Hand-over after my visit to a lower secondary school that looks after a pond.

**What they need.** A small litter-collecting catamaran, driven by pupils of 13 and 14, to clear floating plastic that they can't reach from the bank. We would build 5 a year.

**Work**
- It picks up bottle caps (about 30 mm) up to wrappers 70 mm across, over a strip at least 200 mm wide, and carries 0.3 kg of wet litter.
- It runs for one hour on a charge. The school's chargers serve 7.4 V packs, and we agreed on 14 W for propulsion and steering together.
- Pupils start, steer and stop it from a phone on the bank. If the link drops, it must stop driving. It has to turn in narrow inlets and back out of reeds.
- Pupils empty it and change the battery without tools.

**Limits**
- It is stored on a shelf with room for 420 x 360 mm, everything included.
- One pupil lifts it out of the water: at most 1.6 kg with its battery, without litter.
- The pond's edge is 100 mm deep, and it must float there fully loaded.
- With the whole catch heaped at the worst spot and full power on, the hull tops stay at least 10 mm above still water.
- Fresh water, rain and splashes. It isn't meant to be submerged.
- As the project is about plastic in nature, the school wants the body made from a renewable raw material.

**Our side.** We are a small prototype workshop. The largest piece our printers can build is 220 x 220 mm and 250 mm high. One person assembles each boat by hand, and there is no budget of time for moulds.

## Design

Positions are in mm: x to port, y aft from the deck's front edge, z up from the flat of the keels.

**1. What the pond asks of the hulls**
I estimate 1.27 kg ready to run, and 1.48 kg if every print comes out solid. With 0.3 kg of litter the hulls must carry 1.57 to 1.78 kg. They enclose about 1.3 litres each (estimate), so roughly a third stays in reserve for a catch that slides to one end. The hull tops lie at z 87. Propeller tips (z 9.5) and rudder feet (z 12) stay above the keels, so the keels touch bottom first.

**2. The catch rides between the hulls**
- A basket towed behind the rudders would add 116 mm to a boat of 370 mm, which breaks the 420 mm limit.
- Between the hulls, the basket's middle (y 55) lies only 17 mm behind the hulls' middle (y 38), so an even catch hardly changes the trim.

The stems stand 237 mm apart and the hulls' inner flats 171 mm. The basket is 170 mm wide, 0.5 mm clear on each side.

**3. Mouth, mesh and gate**
The intake window is 87 x 42.5 mm, with its sill at z 39. It is about as wide as the mouth behind it at the empty boat's waterline, but takes up little more than a third of the 237 mm between the stems, and litter that met a flat frame beside it would stay there. So the frame has a guide on each side, which slants at 45° from the hull to the window's edge. At the water's surface the guides end 5 to 7 mm short of the hulls: a 30 mm cap can't pass, and the bow can still be pulled off. The frame's lower screws go in through a hole in each guide. Water leaves through 30 floor holes and 22 gate holes, each 11.5 mm square, which a 30 mm cap can't pass.

A lift-out basket would need the deck's middle, where the electronics box has to stand to keep the boat level. So the rear wall is a gate on two 3 mm pins that swings up 80°. A printed spring arm latches it in the floor. Its tooth reaches 1.8 mm below the floor's upper face, and the arm strains 1.5 x 3 x 1.8 / 46.5² = 0.4 %, or 0.6 % if the 3 mm between the tabs is pinched shut, which PLA bears repeatedly. Pinching two tabs frees it.

**4. Hulls in two sections, joined by an O-ring**
A hull 290 mm long fits the printer neither standing nor lying. It splits into a bow of 138 mm and a stern of 162.5 mm with its spigot. Gluing them would be simpler, but would shut the motor in for good. Instead the bow pushes 11 mm onto the spigot over a 2.5 mm O-ring squeezed by a fifth, and its deck screw keeps it there. A bulkhead makes the bow a closed float if the motor room leaks. The hulls lean outward, so that their bottoms (middle at x 129.5 at the joint) lie around the shafts (x 130).

**5. Two propellers, each on a cartridge**
One propeller on the centre line would stand in the basket's outflow and take in whatever slips through the mesh. Two, one in each hull's wake, also help to turn the boat.

- Torque needed at 4,000 rpm, with a torque coefficient of 0.035: 0.035 x 1000 x 66.7² x 0.032⁵ = 5 mN m. The motor is rated at 8.
- Thrust with the boat held still, with a coefficient of 0.35: about 1.6 N each.

Of a motor's 6 W, 3.4 W reach the shaft (0.008 N m x 419 rad/s), so 2.6 W become heat in a closed plastic room. A printed mount would soften. A milled aluminium cradle leads the heat into the brass stern tube, which lies in an open wet well behind its seal. How hot the printed boss behind the cradle gets has to be worked out before release: PLA softens at about 55 °C. Motor, coupling, cradle, tube and shaft form one unit, set on the bench and slid in through the spigot.

**6. Steering with one actuator**
Steering by propellers alone gives up thrust in every tight turn, and a slowing boat lets litter drift out of its mouth. So each propeller has a rudder behind it, and a tie rod links the two equal 11 mm tillers.

The actuator can't sit in line with the tie rod, which runs at y 213 to 217, behind the transoms. It lies on the deck at y 134 and works through a lever with arms of 38.5 and 32 mm. The lever's pin runs in a slot, because the tie rod also moves fore and aft as it swings. Of the 20 mm stroke, 18.7 mm give ±45°; the full stroke gives ±49°.

- Needed: with 1.87 m/s of propeller wash (28 mm pitch) on 14 cm² of wet blade, ½ x 1000 x 1.87² x 0.0014 x 1.2 = 2.9 N, 23.5 mm behind the pin. That is 70 N mm a blade, 140 for both.
- Available at the end of travel, where the tillers are weakest: 20 N x 38.5/32 x 7.2 mm = 173 N mm.
- When a blade is knocked, the actuator gives way at 30 N. The lever then sees 30 x 31 / 135 mm³ = 7 MPa in its forward arm.

**7. Electronics high and dry**
The box stands on the deck over the basket. Its lid snaps on over a foam gasket. The pack holds 7.4 V x 2.2 Ah = 16.3 Wh. Stalled, the three motors draw 1.9 + 1.9 + 0.6 = 4.4 A at 7.4 V, but 5.0 A on a full pack (8.4 V). That leaves the 5 A fuse no margin, so its rating has to be settled. One sealed switch cuts every drive.

**8. Bought parts**
Motors, slit couplings, propellers of opposite hand, a sealed actuator with end switches and potentiometer, the battery pack, a radio controller module, switch, grommet, vent plugs, O-rings, inserts and stainless fasteners.

**Making**
- PLA, printed: it comes from plants, and 5 boats a year justify no mould.
- Hull sections stand on their joint or transom, and are coated to seal them.
- The deck and basket form two halves, each standing on its front wall, so that deck, floor and side rise without support. Glued laps join them.
- The intake frame lies on its back, so its guides rise at 45° without support.
- Rudder, bracket and lever lie on their sides, so the layers run along the load. Pivot holes are reamed afterwards.
- The cradle is milled. Tube, bushes and collars are turned. Rods are threaded stainless wire.
- Gasket, battery pad and lid pane are cut from sheet.

**Cables**
Three leads leave the box through a split grommet in a 17 mm hole that passes their plugs. The motor wires run under a cover at the deck's rear edge and enter each hull through a plug of sealant. Slack inside lets the motor's plug be drawn out.

**Assembly**
1. Set the drive cartridge with 0.1 mm of end float. Slide it into the stern and screw it down.
2. Seal the wires in, plug in the motor, push on the bow and fit the propeller.
3. Glue the deck halves together round the gate.
4. Screw on the box, hulls and intake frame.
5. Fit stern blocks, brackets and rudders, then lever, actuator and tie rod.
6. Fit wire cover, switch, board, leads, pack and lid.

To service a motor, take off the propeller and the bow, then undo two cradle screws.

**Check against the brief**
- Shelf: met, 370 mm long with the rudders straight, and 320 mm wide with them at their end stops.
- Mass: met by estimate, 1.27 kg, at most 1.48 kg, which leaves 120 g for the propeller guards. With those it isn't shown until they are drawn and weighed.
- Strip: width met as drawn. The stems stand 237 mm apart, and the guides span 2 x 102 = 204 mm at the empty boat's waterline. Higher up they follow the hulls, whose inner sides lead litter onto them. How well it slides along them at 45°, and their drag, are to be tested afloat.
- Litter size: to be tested. The empty boat has only about 9 mm of water over the sill (estimate), and there the way in is 87 mm wide.
- Payload: the basket holds about 0.9 litre. Carrying 0.3 kg is to be tested afloat.
- Hull tops 10 mm clear: to be tested. I estimate 16 mm at the transom with the catch against the gate, and 11 mm at full thrust, which is tight. The guides' weight lowers the stems by about 2 mm, so these are to be measured too, with the catch at the mouth and full power astern, which presses them down. The propeller guards aren't counted yet: the height must be worked out with them, and the stern needs more volume if under 10 mm is left.
- 100 mm of water: met by estimate, 76 mm at worst.
- One hour: to be tested. By calculation it is 16.3 Wh / 14.5 W = 1.1 h with a fresh pack, less what the cut-off at 6.4 V leaves unused. Aged below 14.5 / 16.3 = 89 % of its charge, the pack misses the hour, so it needs 18650 cells of more than 2.2 Ah.
- Supply: met, a 7.4 V pack and 6 + 6 + 2 = 14 W at rated load. Whether the chargers take its JST VH plug is a question for the school.
- Printer: met, the longest print is the intake frame at 204 mm.
- No tools: met for gate, lid and pack.
- One assembler: to be tried on the first boat, above all gluing the deck round the gate.
- Phone control, stop on a lost link, turning and backing: to be tested. The firmware is a separate job.
- Rain: to be tested under spray.
- Renewable body: met.

Keeping fingers out of the propellers: missed. Pupils must switch off before reaching in. That isn't enough, as the switch is on the boat, and until it is off a classmate with the phone can start them: each propeller needs a fixed guard that keeps fingers out. At full helm the rudder leaves only 15 mm behind the blades, so the guard needs a fine mesh there. Its openings and its hold on the transom have to be worked out, and what it costs in thrust, caught weed and height at the transom has to be tested. The model below doesn't have these guards, and I won't release it for building without them.

Weak spots, still open: going astern can wash litter out of the open mouth, which needs a flap unless the school can do without. PLA softens in a hot car, so they must say how the boat travels, or the prints need a heat-resistant PLA.

design.py (build123d, millimetres) builds the pieces and their assembly, and ends with product, the parts list, where each made piece names the folder of its shop programs. Its other words: bodies: what moves as one, the first standing still; joins: how the copies of a body hold; joints: a tree, each at 0 in the pose drawn; after: joints that move first; holds_by: the pair that keeps a setting, or hand, or load; stops: copies that meet at the end of a range; loops: pins that close a linkage; cables: drawn only; order: each copy with the way it comes from, and how far; show: about six seconds of the product at work; along: threaded on before the wire is fixed; in_place: wound, tied or threaded where it sits; limbs: a latch, tab or flap that bends as part of its piece; carries: the load of its use; yearly: how many are made in a year; spec: the ratings, loads, sizes and flows of such a product; drives: what moves each axis; tools: tool points with their payload; balances: it walks, flies, swims or balances. Part 1 of 2:

FILE: design.py
"""Printed catamaran that collects floating litter. x to port, y aft from the deck's front edge, z up from the keels."""
import functools
from math import asin, atan2, cos, degrees, pi, radians, sin, tan

from build123d import *


SIDES = (1, -1)  # port, starboard
UP, DOWN, AFT, FORE, PORT, STARBOARD = (0, 0, 1), (0, 0, -1), (0, 1, 0), (0, -1, 0), (1, 0, 0), (-1, 0, 0)
ON_BASE = (Align.CENTER, Align.CENTER, Align.MIN)

# Fasteners and fits
M2, M3, M5 = 2, 3, 5
M3_CLEAR, M5_CLEAR, PILOT = 3.4, 5.5, 2.3  # PILOT takes a 2.9 tapping screw
PIVOT_BORE, DOWEL_TIGHT, DOWEL_L = 3.03, 2.98, 16  # reamed holes that run on, and that grip, a pin of 3 (ISO 2338)
M3_INSERT, M5_INSERT = (4, 5), (6, 7)  # hole, length
M3_NUT_H, M3_WASHER_T, M5_WASHER_T, M2_NUT_H, M2_WASHER_T = 2.4, 0.5, 1, 1.6, 0.3
PUSH_FIT, SLIP_FIT, LEAD_IN = 0.2, 0.15, 0.4

# Hulls
HULL_X, STERN_Y, SEAM_Y, INNER_X = 118.5, 182.5, 31, 85.5  # INNER_X: the flat that lies beside the basket
HULL_TOP, KEEL_Z, KEEL_Y = 87, 5, 45  # the bottom falls from the bow's keel to a flat that begins at KEEL_Y
HULL_WALL = 1.6
# Waterlines: depth below the top, lean to outboard, y of the stem, y where the side runs straight, half breadth.
WATERLINES = [(0, 0, -107, -12, 38), (22, 4.7, -97, -8, 34), (44, 8.4, -83, 1, 29.3),
              (66, 10.5, -44, 17, 27), (HULL_TOP - KEEL_Z, 11, 0, 29, 25.5)]
HAUNCH_X, HAUNCH_Y = 105, 90  # under the deck the inner side swells out to the flat, and carries stern and catch
TRANSOM_T, VENT_X, VENT_Z, VENT_D = 2.5, 108, 79, 8  # the motor room breathes through a plug, which pulls out to drain it
# The bow pushes onto the stern's spigot over an O-ring, and its deck screw keeps it there
SOCKET, SOCKET_R, SOCKET_L = [(112, 9), (151, 9), (153, 75), (90.5, 75)], 9, 11.4
SPIGOT_L, SPIGOT_GAP, SPIGOT_WALL, SPIGOT_LEAD = 11, 0.25, 3.6, 1
CORD, GLAND, GROOVE_Y, GROOVE_W = 2.5, 2, SEAM_Y - 3.5, 2.75  # the cord is squeezed by a fifth
SEAL_X, SEAL_Y, SEAL_D, SEAL_L = 131, 159.7, 5, 5  # where the motor wires enter

# Deck and basket
DECK_HALF, DECK_L, DECK_T = 135, 156.5, 2.5
DECK_TOP = HULL_TOP + DECK_T
ROW_X, ROW_Y, ROW_PITCH, SPARE_D, SMALL_D = 116, 19, 38.5, 5.3, 2.5
DECK_SCREW_Y = (ROW_Y, ROW_Y + 2 * ROW_PITCH)
SPARE_HOLE, FLOOR_HOLE = (59, 133.5), (-5, 33)
BASKET_HALF, BASKET_WALL, FRONT_T = 85, 2, 2.5
BASKET_Z, BASKET_L = 33, 116  # it ends short of the deck, so the catch lies over the hulls' middle
BASKET_FLOOR, BASKET_SIDE = BASKET_Z + BASKET_WALL, BASKET_HALF - BASKET_WALL
MOUTH_Z, MOUTH_A, MOUTH_B = 60.5, 56, 21.5
MESH, MESH_PITCH, MESH_Y, MESH_ROWS = 11.5, 19.5, 23, 5
LAP_W, LAP_ROOT, LAP_T = 12, 4, 1.5  # each half has a strip that is glued under the other

# The rear grid is a gate that hangs on two pins and latches in the floor
GRID_Y, GRID_T, GRID_GAP, GRID_Z, GRID_PITCH = 107, 2, 0.4, 59, 14.5
HINGE_Z, KNUCKLE_D, GRID_OPEN = 81.5, 6.5, 80
HINGE_Y, GRID_FOOT = GRID_Y + KNUCKLE_D / 2, BASKET_FLOOR + GRID_GAP
LATCH_TIP, LATCH_ROOT, LATCH_W, LATCH_H, LATCH_LIFT = -10, 40, 6, 3, 3  # the spring arm; it lifts so many degrees
TOOTH_X, TOOTH_W, TOOTH_L, TOOTH_H, FINGER_TAB, KEEPER_W = -6.5, 6, 5.5, 2.2, 14, 8

# Intake frame
FRAME_W, FRAME_T, FRAME_TOP, FRAME_R = 163, 2.5, 102, 3
FRAME_Z, WINDOW_Z = BASKET_Z - LAP_T, MOUTH_Z - MOUTH_B
WINDOW_W, WINDOW_H = 87, 42.5
GUIDE_X, GUIDE_Z = (102, 87), (47, 70)  # the guides' outer edge: upright to the first point, then leaning in to the second, as the hull does
GUIDE_WEB, GUIDE_HOLE = 52, 8  # height of the web behind each guide, and the way through it for the lower screw and its washer
FRAME_SCREW_X, FRAME_SCREW_Z = 60, (41.5, 79.5)
LUG_X, LUG_W, LUG_Z, LUG_H, LUG_OUT = 62, 4.5, 92, 11, 6

# Box and lid
BOX_Y, BOX_W, BOX_L, BOX_H, BOX_WALL = 60.5, 105, 62, 43, 2
FLANGE_W, FLANGE_L, FLANGE_T = 138, 100, 2
FLANGE_PITCH_X, FLANGE_PITCH_Y = 39.3, 77
BOX_SCREWS = [(i * FLANGE_PITCH_X, BOX_Y + j * FLANGE_PITCH_Y) for j in (-0.5, 0.5) for i in (-1.5, -0.5, 0.5, 1.5)]
FLOOR_Z, RIM_Z = DECK_TOP + FLANGE_T, DECK_TOP + BOX_H
LID_W, LID_L, LID_T, LID_SKIRT, LID_R, LID_HOLE_D = 111, 68.5, 3, 2, 2, 7.5
LID_HOLES = [(-33.7, 1), (-18.8, 1), (0, 9), (0, -5.5), (33.7, 1)]
LIP_T, LIP_H, BEAD, BEAD_L, BEAD_DROP, BEAD_BACK = 2.5, 7, 0.9, 24, 4.5, 45  # snap lip
BEAD_SEAT = PUSH_FIT / tan(radians(BEAD_BACK))  # the box's grooves lie this much lower, so the beads' backs bear on them and hold the lid down
SKIRT_GAP = 0.9  # room for the long walls to spring over the beads
GASKET_W, GASKET_T, GASKET_SEAT, RIM_LAND = 2, 1.5, 1, 0.5  # the rim stops on its land, and squeezes the gasket by a third
GASKET_IN = (BOX_W - 2 * (BOX_WALL - RIM_LAND), BOX_L - 2 * (BOX_WALL - RIM_LAND))
KEY = 3  # a post in one corner lets the lid on one way round only
PANE, PANE_R, PANE_Y, PANE_SEAT = (82, 30, 0.5), 3, 2, 1  # a clear pane closes the lid's holes from below

# Inside the box, from its middle and the deck
PACK, PACK_R, PACK_X, PACK_Y = (68, 19, 37), 7, 13, -17.3  # two 18650 cells, one above the other
POCKET_PLAY, POCKET_WALL, POCKET_H = 0.6, 1.6, 14
RIBBON_W, RIBBON_T, RIBBON_TAIL = 10, 0.3, 35
PAD, PAD_R = (50, 14, 6), 3
BOARD_W, BOARD_L, BOARD_T, BOARD_Y, BOARD_HOLE_D, POST_H = 96, 33, 1.6, 11.7, 3.2, 6
BOARD_HOLES = [(i * 44, j * 12.5) for i in (-1, 1) for j in (-1, 1)]
BOARD_TOP = FLOOR_Z + POST_H + BOARD_T
SWITCH_Y, SWITCH_Z, SWITCH_CUT = -18, 24, (13, 19.2)  # snap-in rocker KCD1
GROMMET_X, GROMMET_Z, GROMMET_D = 8, 25, 17  # the hole passes the largest plug, which is 15.5 across its corners
TWIN_AT, FLAT_LEAD_Z, BUNDLE_D = (2.2, 1.2), -1.9, 7.6  # the motors' twin leads and the actuator's flat lead, from the grommet's middle
# Middles of the controller's and the sockets' pin patterns on the board
NANO_AT, BATTERY_SOCKET, SWITCH_SOCKET = (15, -6.5), (-42.5, -3), (-23.5, -3)
MOTOR_SOCKETS, ACTUATOR_SOCKET = [(-25, 11.7), (-7, 11.7)], (19, 11.7)
XH_PITCH, VH_PITCH, VH_HOLE_D = 2.5, 3.96, 1.7  # JST XH and VH

# Wire cover
COVER_W, COVER_L, COVER_TOP, COVER_WALL, COVER_T = 162, 16, 104, 2, 1.5
COVER_SLIT_W, COVER_SLIT_H = 90, 1  # its wall stands clear of the deck in the middle
COVER_SCREW_X, COVER_SCREW_Z, COVER_TAB = 60, 83, 10

# Drive line: motor, cradle, tube and shaft are one cartridge, which is set on the bench
SHAFT_X, SHAFT_Z, SHAFT_D = 130, 25.5, 2
MOTOR_Y, MOTOR_D, MOTOR_L, MOTOR_BOSS, MOTOR_PITCH, MOTOR_SHAFT = 74, 24.4, 31, 6.4, 17, 12  # 370 can motor
MOTOR_CAP, MOTOR_SOCKET_RISE = 1.6, 6.5  # the board on its end cap, and the socket on that
# The cradle, from the motor's face aft and from the shaft upward
CRADLE_W, CRADLE_T, CRADLE_L, CRADLE_BOSS, CRADLE_R = 10, 3, 41, 8, 3
CRADLE_FOOT, CRADLE_CHIN, CRADLE_BACK, CRADLE_TOP, CRADLE_SCREWS = -12, -5.5, (14.5, 19), 36, (25, 32)
CRADLE_OUTLINE = [(0, CRADLE_FOOT), (0, CRADLE_BACK[1]), (CRADLE_L - CRADLE_T, CRADLE_BACK[1]), (CRADLE_L - CRADLE_T, CRADLE_TOP), (CRADLE_L, CRADLE_TOP),
                  (CRADLE_L, CRADLE_CHIN), (CRADLE_L - CRADLE_BOSS, CRADLE_CHIN), (CRADLE_L - CRADLE_BOSS, CRADLE_BACK[0]), (CRADLE_T, CRADLE_BACK[0]), (CRADLE_T, CRADLE_FOOT)]
PILOT_BORE, TUBE_SEAT, DRIVER_HOLE = 6.5, 6.03, 6
COUPLING_Y, COUPLING_D, COUPLING_L, COUPLING_SCREW = MOTOR_Y + 4, 9, 19, 3  # set screws lie this far from its ends
TUBE_Y, TUBE_L, TUBE_D, TUBE_BORE = MOTOR_Y + CRADLE_L - CRADLE_BOSS, 95, 6, 3
BOSS_Y, BOSS_D, BOSS_LAND, WELL_D = MOTOR_Y + CRADLE_L, 14, 8, 10  # behind the boss's land the tube lies in open water, which cools the motor
TUBE_CORD, TUBE_GLAND, TUBE_GLAND_L = 2, 9.2, 2.7  # O-ring 6 x 2, squeezed by a fifth
SEAT_D, SEAT_L, SEAT_DRILL, SHAFT_CORD = 4, 7.5, 3.8, 1.2  # reamed seats for the bushes; O-ring 2 x 1.2, squeezed by a sixth
BUSH_L, BUSH_D, BUSH_BORE, BUSH_FLANGE_D, BUSH_FLANGE_T = 6, 3.97, 2.03, 5.8, 1.5  # the flange passes through the hull's boss
COLLAR_D, COLLAR_L, END_FLOAT = 8, 5, 0.1
COLLAR_Y = TUBE_Y - BUSH_FLANGE_T - END_FLOAT - M2_WASHER_T - COLLAR_L
THRUST_Y = TUBE_Y + TUBE_L + BUSH_FLANGE_T + END_FLOAT
PROP_Y = THRUST_Y + M2_WASHER_T + M2_NUT_H
SHAFT_Y, SHAFT_L, SHAFT_THREAD = 88, 125, 10
PROP_D, PROP_PITCH, PROP_HUB_D, PROP_HUB_L = 32, 28, 6, 13

# Stern blocks, brackets and rudders
PIVOT_X, PIVOT_Y, HELM, TILLER = 132, 224, 45, 11
BLOCK_W, BLOCK_Y, BLOCK_L, BLOCK_H = 26, 169, 24, 7
BLOCK_Z, BLOCK_SEAT, BLOCK_SCREW_X, BLOCK_SCREW_Z = 65, 1.5, 9.7, 78  # leg behind the transom
BLOCK_AFT = BLOCK_Y + BLOCK_L
HOOK_W, HOOK_T, HOOK_TOP, HOOK_AFT = 6, 6, 101, 195
ARM_W, ARM_T, ARM_TOP, WEB_AFT = 12, 5, 91, 213
ARM_BOTTOM = 65
RUDDER_TOP, STOCK_T, STOCK_HALF, BLADE_T, NOTCH = 109.5, 6, 7, 3, 8
BLADE = [(STOCK_HALF, RUDDER_TOP), (19, RUDDER_TOP), (39, 77), (39, 36), (27, 12), (NOTCH, 12)]  # aft of the pin, height
PIN_TOP, PIN_L, PIN_THREADS = 124.5, 63, (10, 6)  # threads at its foot and its head
EYE_D, EYE_T = 14, 3
END_FROM, END_TO, END_W, END_H, END_DROP = 9.5, 16, 7, 9, 5.3  # the rod end's block, from its eye and its top
END_TOP = RUDDER_TOP + M3_WASHER_T + EYE_T
EYE_DX, EYE_Y = -TILLER * sin(radians(HELM)), PIVOT_Y - TILLER * cos(radians(HELM))
ROD_D, TIE_Z, TIE_L = 3, END_TOP - END_DROP, 2 * (PIVOT_X - END_FROM)
TIE_THREADS = (42, 9)  # starboard, port

# The lever swings the tie rod by the link eye, in whose slot its pin runs
LEVER_X, LEVER_Y, LEVER_IN, LEVER_OUT = -94.5, 171, 38.5, 32  # its pivot, and its arms to the actuator and to the link eye
LEVER_W, LEVER_Z, LEVER_TOP, LEVER_FOOT = 9, 93, 103, 87.7
SPACER_D, SPACER_L, HUB_BORE, HUB_HOLE_L = 5, 16, 5.03, 9.5
LEVER_TURN = asin(-EYE_DX / LEVER_OUT)
LEVER_PIN = (LEVER_X + EYE_DX, LEVER_Y + LEVER_OUT * cos(LEVER_TURN))
LINK_FACE, LINK_T, LINK_FROM, LINK_TO, LOCK_TILT = LEVER_PIN[0] - END_H / 2, 5, 7.5, 18, 45  # a third rod end locks the link eye
SLOT_W, SLOT_ENDS, SLOT_DEPTH = 3.05, (9.8, 15.1), 5.3

ACT_EYE_X, ACT_Y, ACT_Z = LEVER_X + LEVER_IN * sin(LEVER_TURN), LEVER_Y - LEVER_IN * cos(LEVER_TURN), 98
ACT_NOSE, ACT_CAP, ACT_SEAM, ACT_BACK, ACT_TAIL_X = -77.5, 3, -9, 14, 20
ACT_TUBE, ACT_SIDE, ACT_ROD_D, ACT_EYE_D, ACT_EYE_T, ACT_BORE_L = 13, 15, 8, 8, 4, 50
STROKE, HELM_STROKE = 20, 2 * LEVER_IN * sin(LEVER_TURN)  # the whole stroke gives 49 degrees of helm each way
RESERVE, OVER_HELM = (STROKE - HELM_STROKE) / 2, 5
FORK_GAP, FORK_END, FORK_DEEP = ACT_EYE_T + 2 * PUSH_FIT, 4.5, 5.5
BED_L, BED_T, BED_SCREW_X, BED_SCREW_PITCH = 10.5, 2.5, 6.5, 17  # from the tail eye
BED_SCREWS = [(ACT_TAIL_X + BED_SCREW_X, ACT_Y + s * BED_SCREW_PITCH / 2) for s in SIDES]


def at(x, y, z, toward=UP):
    """A place whose z axis points that way."""
    return Plane((x, y, z), x_dir=AFT if toward[0] else PORT, z_dir=toward).location


def across(y):
    """The cross section at y: sketch x is x, sketch y is z, and it is extruded forward."""
    return Plane.XZ.offset(-y)


def block(x0, x1, y0, y1, z0, z1):
    """A box between its six faces."""
    return Solid.make_box(abs(x1 - x0), abs(y1 - y0), abs(z1 - z0), Plane((min(x0, x1), min(y0, y1), min(z0, z1))))


def peg(x, y, z, toward, d, length):
    """A cylinder from a point."""
    return Solid.make_cylinder(d / 2, length, Plane(at(x, y, z, toward)))


def ramp(x, width, y0, y1, z0, z1, way):
    """A boss from y0 to y1 that stands from z0 out to z1, and runs out at 45 degrees toward the print bed (way: 1 aft, -1 forward)."""
    low, high = (y1, y0) if way > 0 else (y0, y1)
    corners = [(high, z0), (high, z1), (low, z1), (low + way * abs(z1 - z0), z0)]
    return Solid.extrude(Face(Wire.make_polygon([(x - width / 2, y, z) for y, z in corners])), (width, 0, 0))


# ---------------------------------------------------------------- hulls

@functools.cache
def bow_body(wall, aft):
    """The port bow from its stem to y = aft, lofted through the waterlines; with a wall, the room inside."""
    with BuildPart() as body:
        for k, (depth, lean, stem, shoulder, half) in enumerate(WATERLINES):
            above, below = WATERLINES[max(k - 1, 0)], WATERLINES[min(k + 1, len(WATERLINES) - 1)]
            rake = atan2(below[2] - above[2], below[0] - above[0])
            depth += wall * (1 if k == 0 else -1 if k == len(WATERLINES) - 1 else -sin(rake))
            flare = 0.3 * wall if k == 0 else 0  # the inner side leans in under the top
            lean, half = lean + flare, half - wall - flare
            stem += wall * 1.8
            with BuildSketch(Plane((HULL_X + lean, 0, HULL_TOP - depth))):
                with BuildLine():
                    Polyline((-half, shoulder), (-half, SEAM_Y + 5), (half, SEAM_Y + 5), (half, shoulder))
                    for side in SIDES:
                        TangentArc((side * half, shoulder), (0, stem), tangent=(0, -1))
                make_face()
        loft()
        split(bisect_by=across(aft))
    return body.part


def hull_section(inset, y):
    """The port hull's parallel section, drawn in by inset and carried down to z = 0, standing at y."""
    end = bow_body(0, SEAM_Y).faces().filter_by(Plane.XZ).sort_by(Axis.Y)[-1]
    sides = []
    for edge in end.edges().filter_by(GeomType.LINE, reverse=True).sort_by(Axis.X):
        spots = [(edge @ (k / 16), (edge % (k / 16)).cross(Vector(AFT))) for k in range(17)]
        spots = [spot + normal * (inset if normal.dot(end.center() - spot) > 0 else -inset) for spot, normal in spots]
        sides.append(sorted(((spot.X, spot.Z) for spot in spots), key=lambda spot: spot[1]))
    with BuildSketch(across(y)) as section:
        with BuildLine():
            for side in sides:
                Spline(side)
            Line(sides[0][-1], sides[1][-1])
            Polyline(sides[0][0], (sides[0][0][0], 0), (sides[1][0][0], 0), sides[1][0])
        make_face()
        with Locations((INNER_X + inset, 0)):
            Rectangle(HULL_X, HULL_TOP - inset, align=Align.MIN, mode=Mode.INTERSECT)
    return section.sketch.face()


def insert_hole(y):
    return peg(ROW_X, y, HULL_TOP, DOWN, M5_INSERT[0], M5_INSERT[1] + 2)


def joint_section(inset, y):
    """The outline of the bow's socket, drawn in by inset, standing at y."""
    with BuildSketch(across(y)) as section:
        Polygon(*SOCKET, align=None)
        fillet(section.vertices(), SOCKET_R)
        if inset:
            offset(amount=-inset)
    return section.sketch.face()


@functools.cache
def make_port_bow():
    floor = SEAM_Y - SOCKET_L
    with BuildPart() as room:  # a closed float ahead of the bulkhead
        add(bow_body(HULL_WALL, floor - HULL_WALL))
        split(bisect_by=Plane.YZ.offset(INNER_X + HULL_WALL))
        add(block(ROW_X - 6, ROW_X + 6, DECK_SCREW_Y[0] - 6, SEAM_Y, HULL_TOP - 11, HULL_TOP), mode=Mode.SUBTRACT)  # blind boss
    with BuildPart() as bow:
        add(bow_body(0, SEAM_Y))
        split(bisect_by=Plane.YZ.offset(INNER_X))
        loft([joint_section(-0.8, SEAM_Y), joint_section(0, SEAM_Y - 1.6), joint_section(0, floor)], ruled=True, mode=Mode.SUBTRACT)
        add([room.part, insert_hole(DECK_SCREW_Y[0])], mode=Mode.SUBTRACT)
    return bow.part


def stern_body(inset, front):
    """The port stern from y = front, drawn in by inset."""
    with BuildPart() as body:
        extrude(hull_section(inset, front), STERN_Y - front, dir=AFT)
        with BuildSketch():
            Polygon((HAUNCH_X, SEAM_Y), (HULL_X, SEAM_Y), (HULL_X, STERN_Y), (INNER_X, STERN_Y), (INNER_X, HAUNCH_Y), align=None)
            if inset:
                offset(amount=-inset)
        extrude(amount=HULL_TOP - inset)
        split(bisect_by=Plane((0, KEEL_Y, inset), z_dir=(0, KEEL_Z, KEEL_Y - SEAM_Y)))
        split(bisect_by=Plane.XY.offset(inset))
    return body.part


def tube_way():
    """The way through the hull's boss, from its face: the O-ring's gland, a land, and a wet well with three ribs that steady the tube."""
    land, well, length = TUBE_D / 2 + SLIP_FIT, WELL_D / 2, STERN_Y - BOSS_Y
    with BuildPart() as way:
        with BuildSketch(Plane.XZ):
            Polygon((0, 0), (TUBE_GLAND / 2 + LEAD_IN, 0), (TUBE_GLAND / 2, LEAD_IN), (TUBE_GLAND / 2, TUBE_GLAND_L), (land, TUBE_GLAND_L), (land, BOSS_LAND),
                    (well, BOSS_LAND + 2), (well, length), (0, length), align=None)
        revolve(axis=Axis.Z)
        with BuildSketch(Plane.XY.offset(BOSS_LAND)):
            with PolarLocations(TUBE_D / 2 + PUSH_FIT, 3, start_angle=90):
                Rectangle(well, 1.5, align=(Align.MIN, Align.CENTER))
        extrude(amount=length, mode=Mode.SUBTRACT)
    return way.part


@functools.cache
def make_port_stern():
    inside, tip, flare = STERN_Y - TRANSOM_T, SEAM_Y - SPIGOT_L, 35
    with BuildPart() as room:  # everything inside
        add(stern_body(HULL_WALL, tip))
        loft([joint_section(SPIGOT_WALL, SEAM_Y), joint_section(SPIGOT_WALL - flare, SEAM_Y + flare), joint_section(SPIGOT_WALL - flare, inside)], ruled=True, mode=Mode.INTERSECT)
        extrude(joint_section(SPIGOT_WALL, SEAM_Y), SPIGOT_L, dir=FORE)
        add([ramp(ROW_X, 12, DECK_SCREW_Y[1] - 6, DECK_SCREW_Y[1] + 6, HULL_TOP, HULL_TOP - 11, 1),
             ramp(SEAL_X, 9, SEAL_Y - 4.5, SEAL_Y + 4.5, HULL_TOP, HULL_TOP - SEAL_L, 1),
             peg(SHAFT_X, BOSS_Y, SHAFT_Z, AFT, BOSS_D, STERN_Y - BOSS_Y),
             block(SHAFT_X - 0.8, SHAFT_X + 0.8, BOSS_Y, STERN_Y, 0, SHAFT_Z),
             ramp(SHAFT_X, 7, BOSS_Y, BOSS_Y + 8, SHAFT_Z, SHAFT_Z + CRADLE_TOP, 1),  # lug for the motor cradle
             *[peg(PIVOT_X + s * BLOCK_SCREW_X, STERN_Y, BLOCK_SCREW_Z, FORE, 8, 12) for s in SIDES]], mode=Mode.SUBTRACT)
    groove_end = GROOVE_Y - GROOVE_W
    with BuildPart() as stern:
        add(stern_body(0, SEAM_Y))
        extrude(joint_section(SPIGOT_GAP, SEAM_Y), SEAM_Y - GROOVE_Y, dir=FORE)
        loft([joint_section(*step) for step in ((GLAND, GROOVE_Y), (GLAND, groove_end), (SPIGOT_GAP, groove_end - GLAND + SPIGOT_GAP),
                                                (SPIGOT_GAP, tip + SPIGOT_LEAD), (SPIGOT_GAP + SPIGOT_LEAD, tip))], ruled=True)
        add([room.part, insert_hole(DECK_SCREW_Y[1]),
             peg(SEAL_X, SEAL_Y, HULL_TOP, DOWN, SEAL_D, SEAL_L + 1),
             peg(VENT_X, STERN_Y, VENT_Z, FORE, VENT_D, TRANSOM_T),
             *[peg(SHAFT_X, BOSS_Y, SHAFT_Z + rise, AFT, PILOT, 8) for rise in CRADLE_SCREWS],
             *[peg(PIVOT_X + s * BLOCK_SCREW_X, STERN_Y, BLOCK_SCREW_Z, FORE, PILOT, 10) for s in SIDES]], mode=Mode.SUBTRACT)
        with Locations(at(SHAFT_X, BOSS_Y, SHAFT_Z, AFT)):
            add(tube_way(), mode=Mode.SUBTRACT)
    return stern.part


def make_starboard_bow():
    with BuildPart() as bow:
        add(make_port_bow())
        mirror(about=Plane.YZ, mode=Mode.REPLACE)
    return bow.part


def make_starboard_stern():
    with BuildPart() as stern:
        add(make_port_stern())
        mirror(about=Plane.YZ, mode=Mode.REPLACE)
        add(block(LEVER_X - 4.5, LEVER_X + 4.5, LEVER_Y - 4.5, STERN_Y, HULL_TOP - HUB_HOLE_L - 2, HULL_TOP))  # blind boss for the lever's pivot
        add(peg(LEVER_X, LEVER_Y, HULL_TOP, DOWN, M3_INSERT[0], HUB_HOLE_L), mode=Mode.SUBTRACT)
    return stern.part


# ---------------------------------------------------------------- deck and basket

@functools.cache
def deck_half():
    """The port half of deck and basket; it is printed standing on its front wall."""
    box_screws = [(x, y) for x, y in BOX_SCREWS if x > 0]
    with BuildPart() as deck:
        add([block(0, DECK_HALF, 0, DECK_L, HULL_TOP, DECK_TOP), block(0, BASKET_HALF, 0, BASKET_L, BASKET_Z, HULL_TOP)])
        add(block(0, BASKET_SIDE, FRONT_T, BASKET_L, BASKET_FLOOR, HULL_TOP), mode=Mode.SUBTRACT)
        # bosses for the box, the frame and the wire cover, and the rear grid's stop
        add([ramp(x, 11, y - 4, y + 5.5, HULL_TOP, DECK_TOP - 8, -1) for x, y in box_screws])
        add([peg(FRAME_SCREW_X, 0, z, AFT, 7, 8) for z in FRAME_SCREW_Z])
        add([ramp(COVER_SCREW_X, 7, DECK_L - 9, DECK_L, HULL_TOP, COVER_SCREW_Z - 3.5, -1),
             ramp(BASKET_SIDE - 3, 6, GRID_Y - 2, GRID_Y, BASKET_FLOOR, BASKET_FLOOR + 5, -1)])
        with BuildSketch(across(0)):
            with Locations((0, MOUTH_Z)):
                Ellipse(MOUTH_A, MOUTH_B)
            with Locations([(2 * MESH_PITCH, z) for z in FRAME_SCREW_Z]):
                Circle(SMALL_D / 2)
        extrude(amount=-FRONT_T, mode=Mode.SUBTRACT)
        with BuildSketch(Plane.XY.offset(BASKET_Z)):
            with Locations([(i * MESH_PITCH, MESH_Y + j * MESH_PITCH) for i in (1, 2, 3) for j in range(MESH_ROWS)]):
                Rectangle(MESH, MESH)
        extrude(amount=BASKET_WALL, mode=Mode.SUBTRACT)
        with BuildSketch(Plane.XY.offset(HULL_TOP)):
            with Locations([(ROW_X, ROW_Y + k * ROW_PITCH) for k in range(4)] + [SPARE_HOLE]):
                Circle(SPARE_D / 2)
            with Locations([(ROW_X, ROW_Y + (k + 0.5) * ROW_PITCH) for k in range(3)]):
                Circle(SMALL_D / 2)
            with Locations((1.5 * FLANGE_PITCH_X, BOX_Y)):
                Circle(SPARE_D / 2)
        extrude(amount=DECK_T, mode=Mode.SUBTRACT)
        add([*[peg(x, y, DECK_TOP, DOWN, M5_INSERT[0], 8) for x, y in box_screws],
             *[peg(FRAME_SCREW_X, 0, z, AFT, PILOT, 8) for z in FRAME_SCREW_Z],
             peg(BASKET_SIDE, HINGE_Y, HINGE_Z, PORT, M3_CLEAR, BASKET_WALL),
             peg(COVER_SCREW_X, DECK_L, COVER_SCREW_Z, FORE, PILOT, 8.5)], mode=Mode.SUBTRACT)
    return deck.part


def make_port_deck():
    with BuildPart() as deck:
        add(deck_half())
        with BuildSketch(Plane.XY.offset(HULL_TOP)):  # lap under the starboard deck
            Polygon((0, FRONT_T), (LAP_ROOT, FRONT_T), (LAP_ROOT, DECK_L), (-LAP_W, DECK_L), (-LAP_W, FRONT_T + LAP_W), align=None)
        extrude(amount=-LAP_T)
        add([ramp(x, 7, y - 2, y + 3.5, HULL_TOP, DECK_TOP - 7, -1) for x, y in BED_SCREWS])  # bosses for the actuator's bed
        add([peg(x, y, DECK_TOP, DOWN, PILOT, 7) for x, y in BED_SCREWS], mode=Mode.SUBTRACT)
    return deck.part


def make_starboard_deck():
    with BuildPart() as deck:
        add(deck_half())
        mirror(about=Plane.YZ, mode=Mode.REPLACE)
        add(block(-LAP_W, LAP_W, 0, BASKET_L, BASKET_Z - LAP_T, BASKET_Z))  # lap under the port floor
        add([block(TOOTH_X - KEEPER_W / 2, TOOTH_X + KEEPER_W / 2, GRID_Y - PUSH_FIT, GRID_Y + TOOTH_L + PUSH_FIT, BASKET_Z - LAP_T, BASKET_FLOOR),  # the latch's keeper
             peg(*FLOOR_HOLE, BASKET_FLOOR, DOWN, SMALL_D, BASKET_WALL + LAP_T)], mode=Mode.SUBTRACT)
    return deck.part


def make_rear_grid():
    """To empty the basket, pinch the latch's tab to the fixed tab above it, and swing the grid up until that meets the deck."""
    half, top, latch_top = BASKET_SIDE - GRID_GAP, HULL_TOP - LAP_T - 1, GRID_FOOT + LATCH_H
    knuckle_l = DOWEL_L - BASKET_WALL - GRID_GAP
    with BuildPart() as grid:
        with BuildSketch(across(GRID_Y)):
            with Locations((0, (GRID_FOOT + top) / 2)):
                Rectangle(2 * half, top - GRID_FOOT)
            with Locations((0, GRID_Z)):
                with GridLocations(GRID_PITCH, GRID_PITCH, 11, 2):
                    Rectangle(MESH, MESH, mode=Mode.SUBTRACT)
            with Locations(((LATCH_TIP - 1 + LATCH_ROOT) / 2, latch_top)):  # room for the latch to lift
                RectangleRounded(LATCH_ROOT - LATCH_TIP + 1, 2 * LATCH_H, 1, mode=Mode.SUBTRACT)
        extrude(amount=-GRID_T)
        add([block(LATCH_TIP, LATCH_ROOT + 14, GRID_Y, GRID_Y + LATCH_W, GRID_FOOT, latch_top),
             *[block(LATCH_TIP, -LATCH_TIP, GRID_Y, GRID_Y + FINGER_TAB, z, z + high) for z, high in ((GRID_FOOT, LATCH_H), (latch_top + LATCH_H, GRID_T))]])
        with BuildSketch(Plane.YZ.offset(TOOTH_X)):  # the tooth's ramp rides up on the floor's edge as the grid shuts
            Polygon((GRID_Y, GRID_FOOT), (GRID_Y + TOOTH_L - 1, GRID_FOOT - TOOTH_H), (GRID_Y + TOOTH_L, GRID_FOOT - TOOTH_H), (GRID_Y + TOOTH_L, GRID_FOOT), align=None)
        extrude(amount=TOOTH_W / 2, both=True)
        with BuildSketch(*[Plane.YZ.offset(s * (half - knuckle_l / 2)) for s in SIDES]) as knuckle:
            with Locations((HINGE_Y, HINGE_Z)):
                Rectangle(KNUCKLE_D, KNUCKLE_D)
            fillet(knuckle.vertices().group_by(Axis.X)[-1], KNUCKLE_D / 2 - 0.5)
        extrude(amount=knuckle_l / 2, both=True)
        add([peg(s * half, HINGE_Y, HINGE_Z, (-s, 0, 0), ROD_D + PUSH_FIT, knuckle_l) for s in SIDES], mode=Mode.SUBTRACT)
    return grid.part


def make_intake_frame():
    with BuildPart() as frame:
        with BuildSketch(across(0)) as plate:
            with Locations((0, (FRAME_Z + FRAME_TOP) / 2)):
                Rectangle(FRAME_W, FRAME_TOP - FRAME_Z)
            fillet(plate.vertices().group_by(Axis.Y)[-1], FRAME_R)
            with Locations((0, WINDOW_Z + WINDOW_H / 2)):
                Rectangle(WINDOW_W, WINDOW_H, mode=Mode.SUBTRACT)
            with Locations([(s * FRAME_SCREW_X, z) for s in SIDES for z in FRAME_SCREW_Z]):
                Circle(M3_CLEAR / 2, mode=Mode.SUBTRACT)
        extrude(amount=FRAME_T)
        with BuildSketch(*[Plane.YZ.offset(s * LUG_X) for s in SIDES]) as lug:
            with Locations((-FRAME_T - LUG_OUT / 2, LUG_Z)):
                Rectangle(LUG_OUT, LUG_H)
            nose = lug.vertices().group_by(Axis.X)[0].sort_by(Axis.Y)
            fillet(nose[1], LUG_OUT - 0.5)
            fillet(lug.vertices().group_by(Axis.Y)[0].sort_by(Axis.X)[0], 3)
            with Locations((-FRAME_T - 2.5, LUG_Z - 1)):
                Circle(SMALL_D / 2, mode=Mode.SUBTRACT)
        extrude(amount=LUG_W / 2, both=True)
        # guides that slant at 45 degrees from the hulls to the window's edges, each with a web behind it
        root = WINDOW_W / 2
        guide = [(root, FRAME_Z), (GUIDE_X[0], FRAME_Z), (GUIDE_X[0], GUIDE_Z[0]), (GUIDE_X[1], GUIDE_Z[1]), (root, GUIDE_Z[1])]
        web = [(root, -FRAME_T / 2), (FRAME_W / 2, -FRAME_T / 2), (FRAME_W / 2, root - FRAME_T / 2 - FRAME_W / 2)]
        for s in SIDES:
            add([Solid.extrude(Face(Wire.make_polygon([(s * x, root - FRAME_T - x, z) for x, z in guide])), (0, FRAME_T, 0)),
                 Solid.extrude(Face(Wire.make_polygon([(s * x, y, GUIDE_WEB) for x, y in web])), (0, 0, FRAME_T))])
        add([peg(s * FRAME_SCREW_X, -FRAME_T, FRAME_SCREW_Z[0], FORE, GUIDE_HOLE, 30) for s in SIDES], mode=Mode.SUBTRACT)
    return frame.part


# ---------------------------------------------------------------- box

def snap_beads(base, length):
    """Two ridges along the long walls, base from the box's middle, below its rim at z = 0."""
    ridges = [[(s * base, -BEAD_DROP + BEAD / tan(radians(BEAD_BACK))), (s * (base + BEAD), -BEAD_DROP), (s * base, -BEAD_DROP - 2 * BEAD)] for s in SIDES]
    return [Solid.extrude(Face(Wire.make_polygon([(-length / 2, y, z) for y, z in ridge])), (length, 0, 0)) for ridge in ridges]


def make_box():
    inner_w, inner_l = BOX_W - 2 * BOX_WALL, BOX_L - 2 * BOX_WALL
    with BuildPart() as box:
        with BuildSketch():
            Rectangle(FLANGE_W, FLANGE_L)
            with Locations([(x, y - BOX_Y) for x, y in BOX_SCREWS] + [(s * 1.5 * FLANGE_PITCH_X, 0) for s in SIDES]):
                Circle(M5_CLEAR / 2, mode=Mode.SUBTRACT)
        extrude(amount=FLANGE_T)
        Box(BOX_W, BOX_L, BOX_H, align=ON_BASE)
        with Locations((0, 0, FLANGE_T)):
            Box(inner_w, inner_l, BOX_H, align=ON_BASE, mode=Mode.SUBTRACT)
        with BuildSketch(Plane.XY.offset(FLANGE_T)):  # pocket for the pack
            with Locations((PACK_X, PACK_Y)):
                Rectangle(*[size + 2 * (POCKET_PLAY + POCKET_WALL) for size in PACK[:2]])
                Rectangle(*[size + 2 * POCKET_PLAY for size in PACK[:2]], mode=Mode.SUBTRACT)
        extrude(amount=POCKET_H)
        with Locations((PACK_X, PACK_Y, FLANGE_T - 0.4)):  # groove for the pull ribbon
            Box(RIBBON_W + 2, PACK[1], 0.4, align=ON_BASE, mode=Mode.SUBTRACT)
        add(block(-inner_w / 2, KEY - inner_w / 2, -inner_l / 2, KEY - inner_l / 2, FLANGE_T, BOX_H))
        with Locations([(x, BOARD_Y + y, FLANGE_T) for x, y in BOARD_HOLES]):  # posts for the board
            Cylinder(M3_INSERT[0], POST_H, align=ON_BASE)
            Cylinder(M3_INSERT[0] / 2, POST_H, align=ON_BASE, mode=Mode.SUBTRACT)
        with BuildSketch(Plane.YZ.offset(-BOX_W / 2)):
            with Locations((SWITCH_Y, SWITCH_Z)):
                Rectangle(*SWITCH_CUT)
        extrude(amount=BOX_WALL, mode=Mode.SUBTRACT)
        add(peg(GROMMET_X, BOX_L / 2, GROMMET_Z, FORE, GROMMET_D, BOX_WALL), mode=Mode.SUBTRACT)
        with Locations((0, 0, BOX_H - BEAD_SEAT)):
            add(snap_beads(inner_l / 2, BEAD_L + 2), mode=Mode.SUBTRACT)
    return box.part


def make_lid():
    lip_w, lip_l = (size - 2 * (BOX_WALL + PUSH_FIT) for size in (BOX_W, BOX_L))
    with BuildPart() as lid:
        with BuildSketch(Plane.XY.offset(-LID_SKIRT)):
            RectangleRounded(LID_W, LID_L, LID_R + 0.5)
        extrude(amount=LID_SKIRT + LID_T)
        fillet(lid.edges().group_by(Axis.Z)[-1], LID_R)
        with BuildSketch():
            Rectangle(BOX_W + 2 * SKIRT_GAP, BOX_L + 2 * SKIRT_GAP)
        extrude(amount=-LID_SKIRT, mode=Mode.SUBTRACT)
        with BuildSketch():
            RectangleRounded(lip_w, lip_l, 1)
            Rectangle(lip_w - 2 * LIP_T, lip_l - 2 * LIP_T, mode=Mode.SUBTRACT)
        extrude(amount=-LIP_H)
        chamfer(lid.faces().sort_by(Axis.Z)[0].outer_wire().edges(), LEAD_IN)
        add(snap_beads(lip_l / 2, BEAD_L))
        add(block(-lip_w / 2, KEY + LEAD_IN - lip_w / 2, -lip_l / 2, KEY + LEAD_IN - lip_l / 2, -LIP_H, 0), mode=Mode.SUBTRACT)
        with BuildSketch():  # groove for the gasket
            Rectangle(BOX_W + 2 * SKIRT_GAP, BOX_L + 2 * SKIRT_GAP)
            Rectangle(*GASKET_IN, mode=Mode.SUBTRACT)
        extrude(amount=GASKET_SEAT, mode=Mode.SUBTRACT)
        with BuildSketch():  # seat for the pane
            with Locations((0, PANE_Y)):
                RectangleRounded(PANE[0] + 2 * PUSH_FIT, PANE[1] + 2 * PUSH_FIT, PANE_R + PUSH_FIT)
        extrude(amount=PANE_SEAT, mode=Mode.SUBTRACT)
        with BuildSketch():
            with Locations(LID_HOLES):
                Circle(LID_HOLE_D / 2)
        extrude(amount=LID_T, mode=Mode.SUBTRACT)
    return lid.part


def make_lid_gasket():  # soft closed-cell foam, which pushes the lid up with about 7 N
    with BuildPart() as gasket:
        with BuildSketch():
            RectangleRounded(*[size + 2 * GASKET_W for size in GASKET_IN], GASKET_W)
            Rectangle(*GASKET_IN, mode=Mode.SUBTRACT)
        extrude(amount=GASKET_T)
    return gasket.part


def make_lid_pane():  # keeps rain out, and lets the lamps shine through
    with BuildPart() as pane:
        with BuildSketch():
            RectangleRounded(PANE[0], PANE[1], PANE_R)
        extrude(amount=PANE[2])
    return pane.part


def make_battery_pad():  # soft open-cell foam: the lid squeezes it by a third, about 5 N, onto the pack
    with BuildPart() as pad:
        with BuildSketch():
            RectangleRounded(PAD[0], PAD[1], PAD_R)
        extrude(amount=PAD[2])
    return pad.part


def make_control_board():
    with BuildPart() as board:
        with BuildSketch():
            Rectangle(BOARD_W, BOARD_L)
            with Locations(BOARD_HOLES):
                Circle(BOARD_HOLE_D / 2, mode=Mode.SUBTRACT)
            with Locations([(x + s * VH_PITCH / 2, y) for x, y in (BATTERY_SOCKET, SWITCH_SOCKET) for s in SIDES]):
                Circle(VH_HOLE_D / 2, mode=Mode.SUBTRACT)
        extrude(amount=BOARD_T)
    return board.part


def make_wire_cover():
    with BuildPart() as cover:
        with BuildSketch(across(0)):
            with Locations((0, (HULL_TOP + 0.5 + COVER_TOP) / 2)):
                Rectangle(COVER_W, COVER_TOP - HULL_TOP - 0.5)
            with Locations((0, HULL_TOP)):
                Rectangle(COVER_SLIT_W, DECK_T + COVER_SLIT_H, align=(Align.CENTER, Align.MIN), mode=Mode.SUBTRACT)
            with Locations([(s * COVER_SCREW_X, COVER_SCREW_Z) for s in SIDES]):
                Rectangle(COVER_TAB, COVER_TAB)
                Circle(M3_CLEAR / 2, mode=Mode.SUBTRACT)
        extrude(amount=-COVER_WALL)
        add(block(-COVER_W / 2, COVER_W / 2, COVER_WALL - COVER_L, 0, COVER_TOP - COVER_T, COVER_TOP))
        add([block(x - 4, x + 4, -6, 0, COVER_TOP - 7, COVER_TOP - 5.5) for x in (-55, -15)])  # shelves for the wires
    return cover.part


# ---------------------------------------------------------------- steering

def make_stern_block():
    """Its origin lies on the rudder's centre line."""
    with BuildPart() as stern_block:
        with BuildSketch(Plane.YZ):
            Polygon((BLOCK_Y, HULL_TOP), (STERN_Y, HULL_TOP), (STERN_Y, BLOCK_Z), (BLOCK_AFT, BLOCK_Z),
                    (BLOCK_AFT, HULL_TOP + BLOCK_H), (BLOCK_Y, HULL_TOP + BLOCK_H), align=None)
        extrude(amount=BLOCK_W / 2, both=True)
        seat = ARM_W / 2 + PUSH_FIT
        add([block(-seat, seat, BLOCK_AFT - BLOCK_SEAT, BLOCK_AFT, BLOCK_Z, HULL_TOP + BLOCK_H),  # seat for the bracket
             peg(0, BLOCK_AFT, BLOCK_SCREW_Z, FORE, PILOT, BLOCK_AFT - STERN_Y),
             *[peg(s * BLOCK_SCREW_X, BLOCK_AFT, BLOCK_SCREW_Z, FORE, M3_CLEAR, BLOCK_AFT - STERN_Y) for s in SIDES]], mode=Mode.SUBTRACT)
    return stern_block.part


BRACKET_SCREW_Y = BLOCK_AFT - BLOCK_SEAT + 5


def make_rudder_bracket():
    seat, front, under = BLOCK_AFT - BLOCK_SEAT, BLOCK_Y - PUSH_FIT, HULL_TOP + BLOCK_H
    with BuildPart() as bracket:
        with BuildSketch(Plane.XY.offset(ARM_BOTTOM)):
            with Locations((0, (seat + PIVOT_Y) / 2)):
                Rectangle(ARM_W, PIVOT_Y - seat)
            with Locations((0, PIVOT_Y)):
                Circle(ARM_W / 2)
        extrude(amount=ARM_TOP - ARM_BOTTOM)
        add(block(-ARM_W, ARM_W, WEB_AFT, PIVOT_Y + ARM_W, ARM_BOTTOM + ARM_T, ARM_TOP - ARM_T), mode=Mode.SUBTRACT)
        with BuildSketch(Plane.YZ):  # the hook over the stern block
            Polygon((BLOCK_Y - HOOK_T, HULL_TOP + 0.3), (front, HULL_TOP + 0.3), (front, under), (seat, under), (seat, ARM_TOP),
                    (HOOK_AFT, ARM_TOP), (HOOK_AFT, HOOK_TOP), (BLOCK_Y - HOOK_T, HOOK_TOP), align=None)
        extrude(amount=HOOK_W / 2, both=True)
        add([peg(0, PIVOT_Y, ARM_TOP, DOWN, PIVOT_BORE, ARM_T), peg(0, PIVOT_Y, ARM_BOTTOM, UP, M3_INSERT[0], ARM_T),
             peg(0, seat, BLOCK_SCREW_Z, AFT, M3_CLEAR, 6), peg(0, BRACKET_SCREW_Y, BLOCK_SCREW_Z, AFT, 6.6, WEB_AFT - BRACKET_SCREW_Y)], mode=Mode.SUBTRACT)
    return bracket.part


def make_rudder():
    """Its origin lies on the pin; the blade points along y."""
    upper, lower = ARM_TOP + M3_WASHER_T, ARM_BOTTOM + ARM_T + 0.7
    with BuildPart() as rudder:
        with BuildSketch(Plane.YZ):
            Polygon(*[*BLADE, (NOTCH, lower), (STOCK_HALF, lower)][::-1], align=None)
        extrude(amount=BLADE_T / 2, both=True)
        add(block(-STOCK_T / 2, STOCK_T / 2, -STOCK_HALF, STOCK_HALF, lower, RUDDER_TOP))
        with BuildSketch(Plane.XY.offset(RUDDER_TOP)):  # tiller
            with Locations((0, -TILLER)):
                Circle(EYE_D / 2)
        extrude(amount=-EYE_T)
        add([block(-STOCK_T, STOCK_T, -NOTCH, NOTCH, ARM_TOP - ARM_T - 0.7, upper),
             peg(0, 0, RUDDER_TOP, DOWN, PIVOT_BORE, RUDDER_TOP - lower), peg(0, -TILLER, RUDDER_TOP, DOWN, PIVOT_BORE, EYE_T)], mode=Mode.SUBTRACT)
    return rudder.part


def eye_blank(thick, start, reach):
    """An eye, bored for an insert, with a block on a neck along x; its top face lies at z = 0."""
    with BuildPart() as blank:
        with BuildSketch():
            Circle(EYE_D / 2)
            Rectangle(reach, END_W, align=(Align.MIN, Align.CENTER))
            Circle(M3_INSERT[0] / 2, mode=Mode.SUBTRACT)
        extrude(amount=-thick)
        add(block(start, reach, -END_W / 2, END_W / 2, -END_H, 0))
    return blank.part


def make_rod_end():
    with BuildPart() as end:
        add(eye_blank(EYE_T, END_FROM, END_TO))
        add(peg(END_FROM, 0, -END_DROP, PORT, M3_INSERT[0], END_TO - END_FROM), mode=Mode.SUBTRACT)
    return end.part


def make_link_eye():
    with BuildPart() as eye:
        add(eye_blank(LINK_T, LINK_FROM, LINK_TO))
        with BuildSketch(across(-END_W / 2)):  # slot in its underside
            with Locations((sum(SLOT_ENDS) / 2, -END_H / 2)):
                SlotCenterToCenter(SLOT_ENDS[1] - SLOT_ENDS[0], SLOT_W)
        extrude(amount=-SLOT_DEPTH, mode=Mode.SUBTRACT)
    return eye.part


def make_steering_lever():
    """Its origin lies on its pivot. The starboard motor's wires pass under its forward arm, and the deck keeps the fork's pin from dropping."""
    front, throat, aft, hub, chin = -LEVER_IN - FORK_END, FORK_DEEP - LEVER_IN, LEVER_OUT + 3.5, LEVER_W / 2, DECK_TOP + 0.5
    with BuildPart() as lever:
        with BuildSketch(Plane.YZ):
            Polygon((front, chin), (throat, chin), (throat + 3, LEVER_Z), (-hub - 3, LEVER_Z), (-hub, LEVER_FOOT), (hub, LEVER_FOOT), (hub + 3, LEVER_Z),
                    (aft, LEVER_Z), (aft, LEVER_TOP), (front, LEVER_TOP), align=None)
        extrude(amount=LEVER_W / 2, both=True)
        ends = lever.edges().filter_by(Axis.Z).group_by(Axis.Y)
        chamfer(ends[0] + ends[-1], 2)
        add([block(-LEVER_W, LEVER_W, front, throat, ACT_Z - FORK_GAP / 2, ACT_Z + FORK_GAP / 2),
             *[peg(0, y, LEVER_TOP, DOWN, d, LEVER_TOP - LEVER_FOOT) for y, d in ((-LEVER_IN, DOWEL_TIGHT), (0, HUB_BORE), (LEVER_OUT, PIVOT_BORE))]], mode=Mode.SUBTRACT)
    return lever.part


def wire(d, length):
    with BuildPart() as rod:
        Cylinder(d / 2, length, align=ON_BASE)
        chamfer(rod.edges().filter_by(GeomType.CIRCLE), 0.3)
    return rod.part


def make_tie_rod():
    return wire(ROD_D, TIE_L)


def make_pivot_pin():
    return wire(ROD_D, PIN_L)

def make_actuator_bed():
    """The fork that holds the actuator's tail; its origin lies on the deck, under the pin."""
    high, eye_z = LEVER_TOP - DECK_TOP, ACT_Z - DECK_TOP
    with BuildPart() as bed:
        add(block(-FORK_END, BED_L, -LEVER_W / 2, LEVER_W / 2, 0, high))
        chamfer(bed.edges().filter_by(Axis.Z).group_by(Axis.X)[0], 2)
        with Locations((BED_SCREW_X, 0)):
            Box(2 * (BED_L - BED_SCREW_X), BED_SCREW_PITCH + 8, BED_T, align=ON_BASE)
        add([block(-FORK_END, FORK_DEEP, -LEVER_W / 2, LEVER_W / 2, eye_z - FORK_GAP / 2, eye_z + FORK_GAP / 2), peg(0, 0, 0, UP, DOWEL_TIGHT, high),
             *[peg(BED_SCREW_X, s * BED_SCREW_PITCH / 2, 0, UP, M3_CLEAR, BED_T) for s in SIDES]], mode=Mode.SUBTRACT)
    return bed.part


# ---------------------------------------------------------------- drive line; z runs aft along the shaft, y down

def make_motor_cradle():
    """Holds motor and tube in line, and leads the motor's heat to the tube. Its x runs aft from the motor's face, its y upward."""
    with BuildPart() as cradle:
        with BuildSketch() as profile:
            Polygon(*CRADLE_OUTLINE[::-1], align=None)
            fillet([v for v in profile.vertices() if v.X > 0 and round(v.Y, 1) in CRADLE_BACK], CRADLE_R)
        extrude(amount=CRADLE_W / 2, both=True)
        add([peg(0, 0, 0, PORT, PILOT_BORE, CRADLE_T), *[peg(0, s * MOTOR_PITCH / 2, 0, PORT, M3_CLEAR, CRADLE_T) for s in SIDES],
             peg(CRADLE_L, MOTOR_PITCH / 2, 0, STARBOARD, DRIVER_HOLE, CRADLE_BOSS),
             *[peg(CRADLE_L, rise, 0, STARBOARD, M3_CLEAR, CRADLE_T) for rise in CRADLE_SCREWS]], mode=Mode.SUBTRACT)
        with Locations(at(CRADLE_L, 0, 0, PORT)):
            CounterSinkHole(TUBE_SEAT / 2, TUBE_D / 2 + 0.3, CRADLE_BOSS, 90)
    return cradle.part


def make_stern_tube():  # packed with grease; an O-ring seals the shaft behind the forward bush
    with BuildPart() as tube:
        with BuildSketch():
            Circle(TUBE_D / 2)
            Circle(TUBE_BORE / 2, mode=Mode.SUBTRACT)
        extrude(amount=TUBE_L)
        chamfer(tube.edges().filter_by(GeomType.CIRCLE).group_by(SortBy.RADIUS)[-1], 0.3)
        with Locations(at(0, 0, TUBE_L), at(0, 0, 0, DOWN)):
            CounterSinkHole(SEAT_D / 2, SEAT_D / 2 + 0.2, SEAT_L, 90)
            Hole(SEAT_DRILL / 2, SEAT_L + 1)
    return tube.part


def make_shaft_bush():
    with BuildPart() as bush:
        Cylinder(BUSH_D / 2, BUSH_L, align=ON_BASE)
        chamfer(bush.edges().sort_by(Axis.Z)[-1], 0.3)
        add(peg(0, 0, 0, DOWN, BUSH_FLANGE_D, BUSH_FLANGE_T))
        Hole(BUSH_BORE / 2)
    return bush.part


def make_propeller_shaft():  # M2 at its aft end
    return wire(SHAFT_D, SHAFT_L)


def make_shaft_collar():
    with BuildPart() as collar:
        Cylinder(COLLAR_D / 2, COLLAR_L, align=ON_BASE)
        chamfer(collar.edges().filter_by(GeomType.CIRCLE), 0.3)
        Hole(BUSH_BORE / 2)
        add(peg(0, 0, COLLAR_L / 2, PORT, M2, COLLAR_D), mode=Mode.SUBTRACT)
    return collar.part



XH2, XH5, VH2 = (XH_PITCH + 4.9, 5.8, 7), (4 * XH_PITCH + 4.9, 5.8, 7), (VH_PITCH + 3.9, 8.5, 9.4)  # width, depth, height
XH_PROUD, VH_PROUD, SHROUD_T, PLUG_GRIP = 2.8, 7, 0.7, 0.02
WIRE_D, WIRE_PITCH, CORE_D = 1.5, 1.9, 1.1
MOTOR_SOCKET = at(0, -MOTOR_SOCKET_RISE, -MOTOR_L - MOTOR_CAP, DOWN)


def make_motor():
    with BuildPart() as motor:
        add(peg(0, 0, 0, DOWN, MOTOR_D, MOTOR_L))
        fillet(motor.edges().filter_by(GeomType.CIRCLE), 0.8)
        add([peg(0, 0, 0, UP, MOTOR_BOSS, 1.7), peg(0, 0, -MOTOR_L, DOWN, MOTOR_D - 2, MOTOR_CAP)])
        with Locations(MOTOR_SOCKET):
            add(socket(*XH2))
        add([peg(0, 0, -MOTOR_L, UP, SHAFT_D + 0.06, MOTOR_L + 2), peg(0, 0, -6, DOWN, 17.6, 21),
             *[peg(0, s * MOTOR_PITCH / 2, 0, DOWN, M3, 4) for s in SIDES]], mode=Mode.SUBTRACT)
    return motor.part


def make_motor_rotor():
    with BuildPart() as rotor:
        add([peg(0, 0, MOTOR_SHAFT, DOWN, SHAFT_D, MOTOR_SHAFT + MOTOR_L - 0.5), peg(0, 0, -6.2, DOWN, 17, 20.6)])
    return rotor.part


def make_coupling():
    with BuildPart() as coupling:
        Cylinder(COUPLING_D / 2, COUPLING_L, align=ON_BASE)
        chamfer(coupling.edges().filter_by(GeomType.CIRCLE), 0.3)
        Hole(SHAFT_D / 2 + 0.01)
        for k in range(4):  # the slits that let it flex
            with Locations(Location((0, 0, 6.5 + 2 * k), (0, 0, 90 * k))):
                Box(COUPLING_D, COUPLING_D, 0.5, align=(Align.MIN, Align.CENTER, Align.CENTER), mode=Mode.SUBTRACT)
        add([peg(0, 0, z, PORT, M2, COUPLING_D) for z in (COUPLING_SCREW, COUPLING_L - COUPLING_SCREW)], mode=Mode.SUBTRACT)
    return coupling.part


def propeller(hand):
    sections = [(2, 5.5, 1.5), (5.5, 8, 1.3), (9.5, 11.5, 1.1), (13, 10.5, 0.9), (PROP_D / 2 - 0.3, 4.5, 0.6)]  # radius, chord, thickness
    with BuildPart() as blade:
        for r, chord, thickness in sections:
            with BuildSketch(Plane.YZ.offset(r)):
                with Locations((0, 5)):
                    Ellipse(chord / 2, thickness / 2, rotation=hand * degrees(atan2(PROP_PITCH, 2 * pi * r)))
        loft()
    with BuildPart() as prop:
        Cylinder(PROP_HUB_D / 2, PROP_HUB_L, align=ON_BASE)
        fillet(prop.edges().sort_by(Axis.Z)[-1], PROP_HUB_D / 2 - 0.3)
        with PolarLocations(0, 3, start_angle=30):
            add(blade.part)
        add(peg(0, 0, 0, UP, M2, 9), mode=Mode.SUBTRACT)
    return prop.part


def make_actuator():
    """Its origin is the tail eye: gear housing, tube and nose cap."""
    with BuildPart() as actuator:
        for start, end, side in ((ACT_BACK, ACT_SEAM, ACT_SIDE), (ACT_SEAM, ACT_NOSE + ACT_CAP, ACT_TUBE), (ACT_NOSE + ACT_CAP, ACT_NOSE, ACT_TUBE - 1.5)):
            with BuildSketch(Plane.YZ.offset(start - ACT_TAIL_X)):
                RectangleRounded(side, side, 3)
            extrude(amount=end - start)
        with BuildSketch():
            Circle(ACT_EYE_D / 2)
            Rectangle(ACT_TAIL_X - ACT_BACK, ACT_EYE_D, align=(Align.MAX, Align.CENTER))
            Circle(PIVOT_BORE / 2, mode=Mode.SUBTRACT)
        extrude(amount=ACT_EYE_T / 2, both=True)
        add(peg(ACT_NOSE - ACT_TAIL_X, 0, 0, PORT, ACT_ROD_D + 0.1, ACT_BORE_L), mode=Mode.SUBTRACT)
    return actuator.part


def make_actuator_rod():
    """Its origin is the eye."""
    flat = 6.5
    with BuildPart() as rod:
        add(peg(flat, 0, 0, PORT, ACT_ROD_D, ACT_NOSE + ACT_BORE_L - RESERVE - 0.1 - ACT_EYE_X - flat))
        with BuildSketch():
            Circle(ACT_ROD_D / 2 - 0.6)
            Rectangle(flat, ACT_ROD_D - 1.2, align=(Align.MIN, Align.CENTER))
            Circle(PIVOT_BORE / 2, mode=Mode.SUBTRACT)
        extrude(amount=ACT_EYE_T / 2, both=True)
    return rod.part


def make_battery():
    with BuildPart() as pack:
        with BuildSketch(Plane.YZ):
            with Locations((0, PACK[2] / 2)):
                RectangleRounded(PACK[1], PACK[2], PACK_R)
        extrude(amount=PACK[0] / 2, both=True)
    return pack.part


def make_pull_ribbon():
    """Wound round the pack's middle; its tail lies on top, and draws the pack straight up."""
    with BuildPart() as ribbon:
        with BuildSketch(Plane.YZ):
            with Locations((0, PACK[2] / 2)):
                RectangleRounded(PACK[1] + 2 * RIBBON_T, PACK[2] + 2 * RIBBON_T, PACK_R + RIBBON_T)
                RectangleRounded(PACK[1], PACK[2], PACK_R, mode=Mode.SUBTRACT)
            with Locations((0, PACK[2])):
                Rectangle(RIBBON_TAIL, RIBBON_T, align=Align.MIN)
        extrude(amount=RIBBON_W / 2, both=True)
    return ribbon.part


def make_controller():
    """Arduino Nano RP2040 Connect on its two socket strips: USB socket, processor, and the radio with its aerial."""
    with BuildPart() as nano:
        add([*[block(-19, 19, s * 7.62 - 1.25, s * 7.62 + 1.25, 0, 11) for s in SIDES], block(-21.6, 21.6, -8.9, 8.9, 11, 12.6),
             block(-22.6, -17, -3.8, 3.8, 12.6, 15.2), block(-9, -2, -3.5, 3.5, 12.6, 13.5), block(7, 17, -5, 5, 12.6, 14.8), block(17.5, 21, -4.5, 4.5, 12.6, 16.4)])
    return nano.part


def make_rocker():
    with BuildPart() as rocker:
        add([block(-10.5, 10.5, -7.5, 7.5, 0, 2), block(-9.5, 9.5, -6.35, 6.35, -11, 0), *[block(s * 3.1, s * 3.9, -2.4, 2.4, -17.1, -11) for s in SIDES]])
        with BuildSketch(Plane.XZ):
            Polygon((-8.3, 2), (8.3, 2), (8.3, 5.1), (-8.3, 3.1), align=None)
        extrude(amount=5, both=True)
        with BuildSketch(Plane.XZ):  # the catches that spring out behind the wall
            Polygon((-10, -BOX_WALL), (-9.5, -7), (9.5, -7), (10, -BOX_WALL), align=None)
        extrude(amount=3, both=True)
    return rocker.part


def socket(width, depth, height):
    """A shrouded socket with a key slot in one wall."""
    x, y = width / 2 - SHROUD_T, depth / 2 - SHROUD_T
    with BuildPart() as shroud:
        Box(width, depth, height, align=ON_BASE)
        add([block(-x, x, -y, y, 2, height), block(-0.6, 0.6, 0, depth, 2, height)], mode=Mode.SUBTRACT)
    return shroud.part
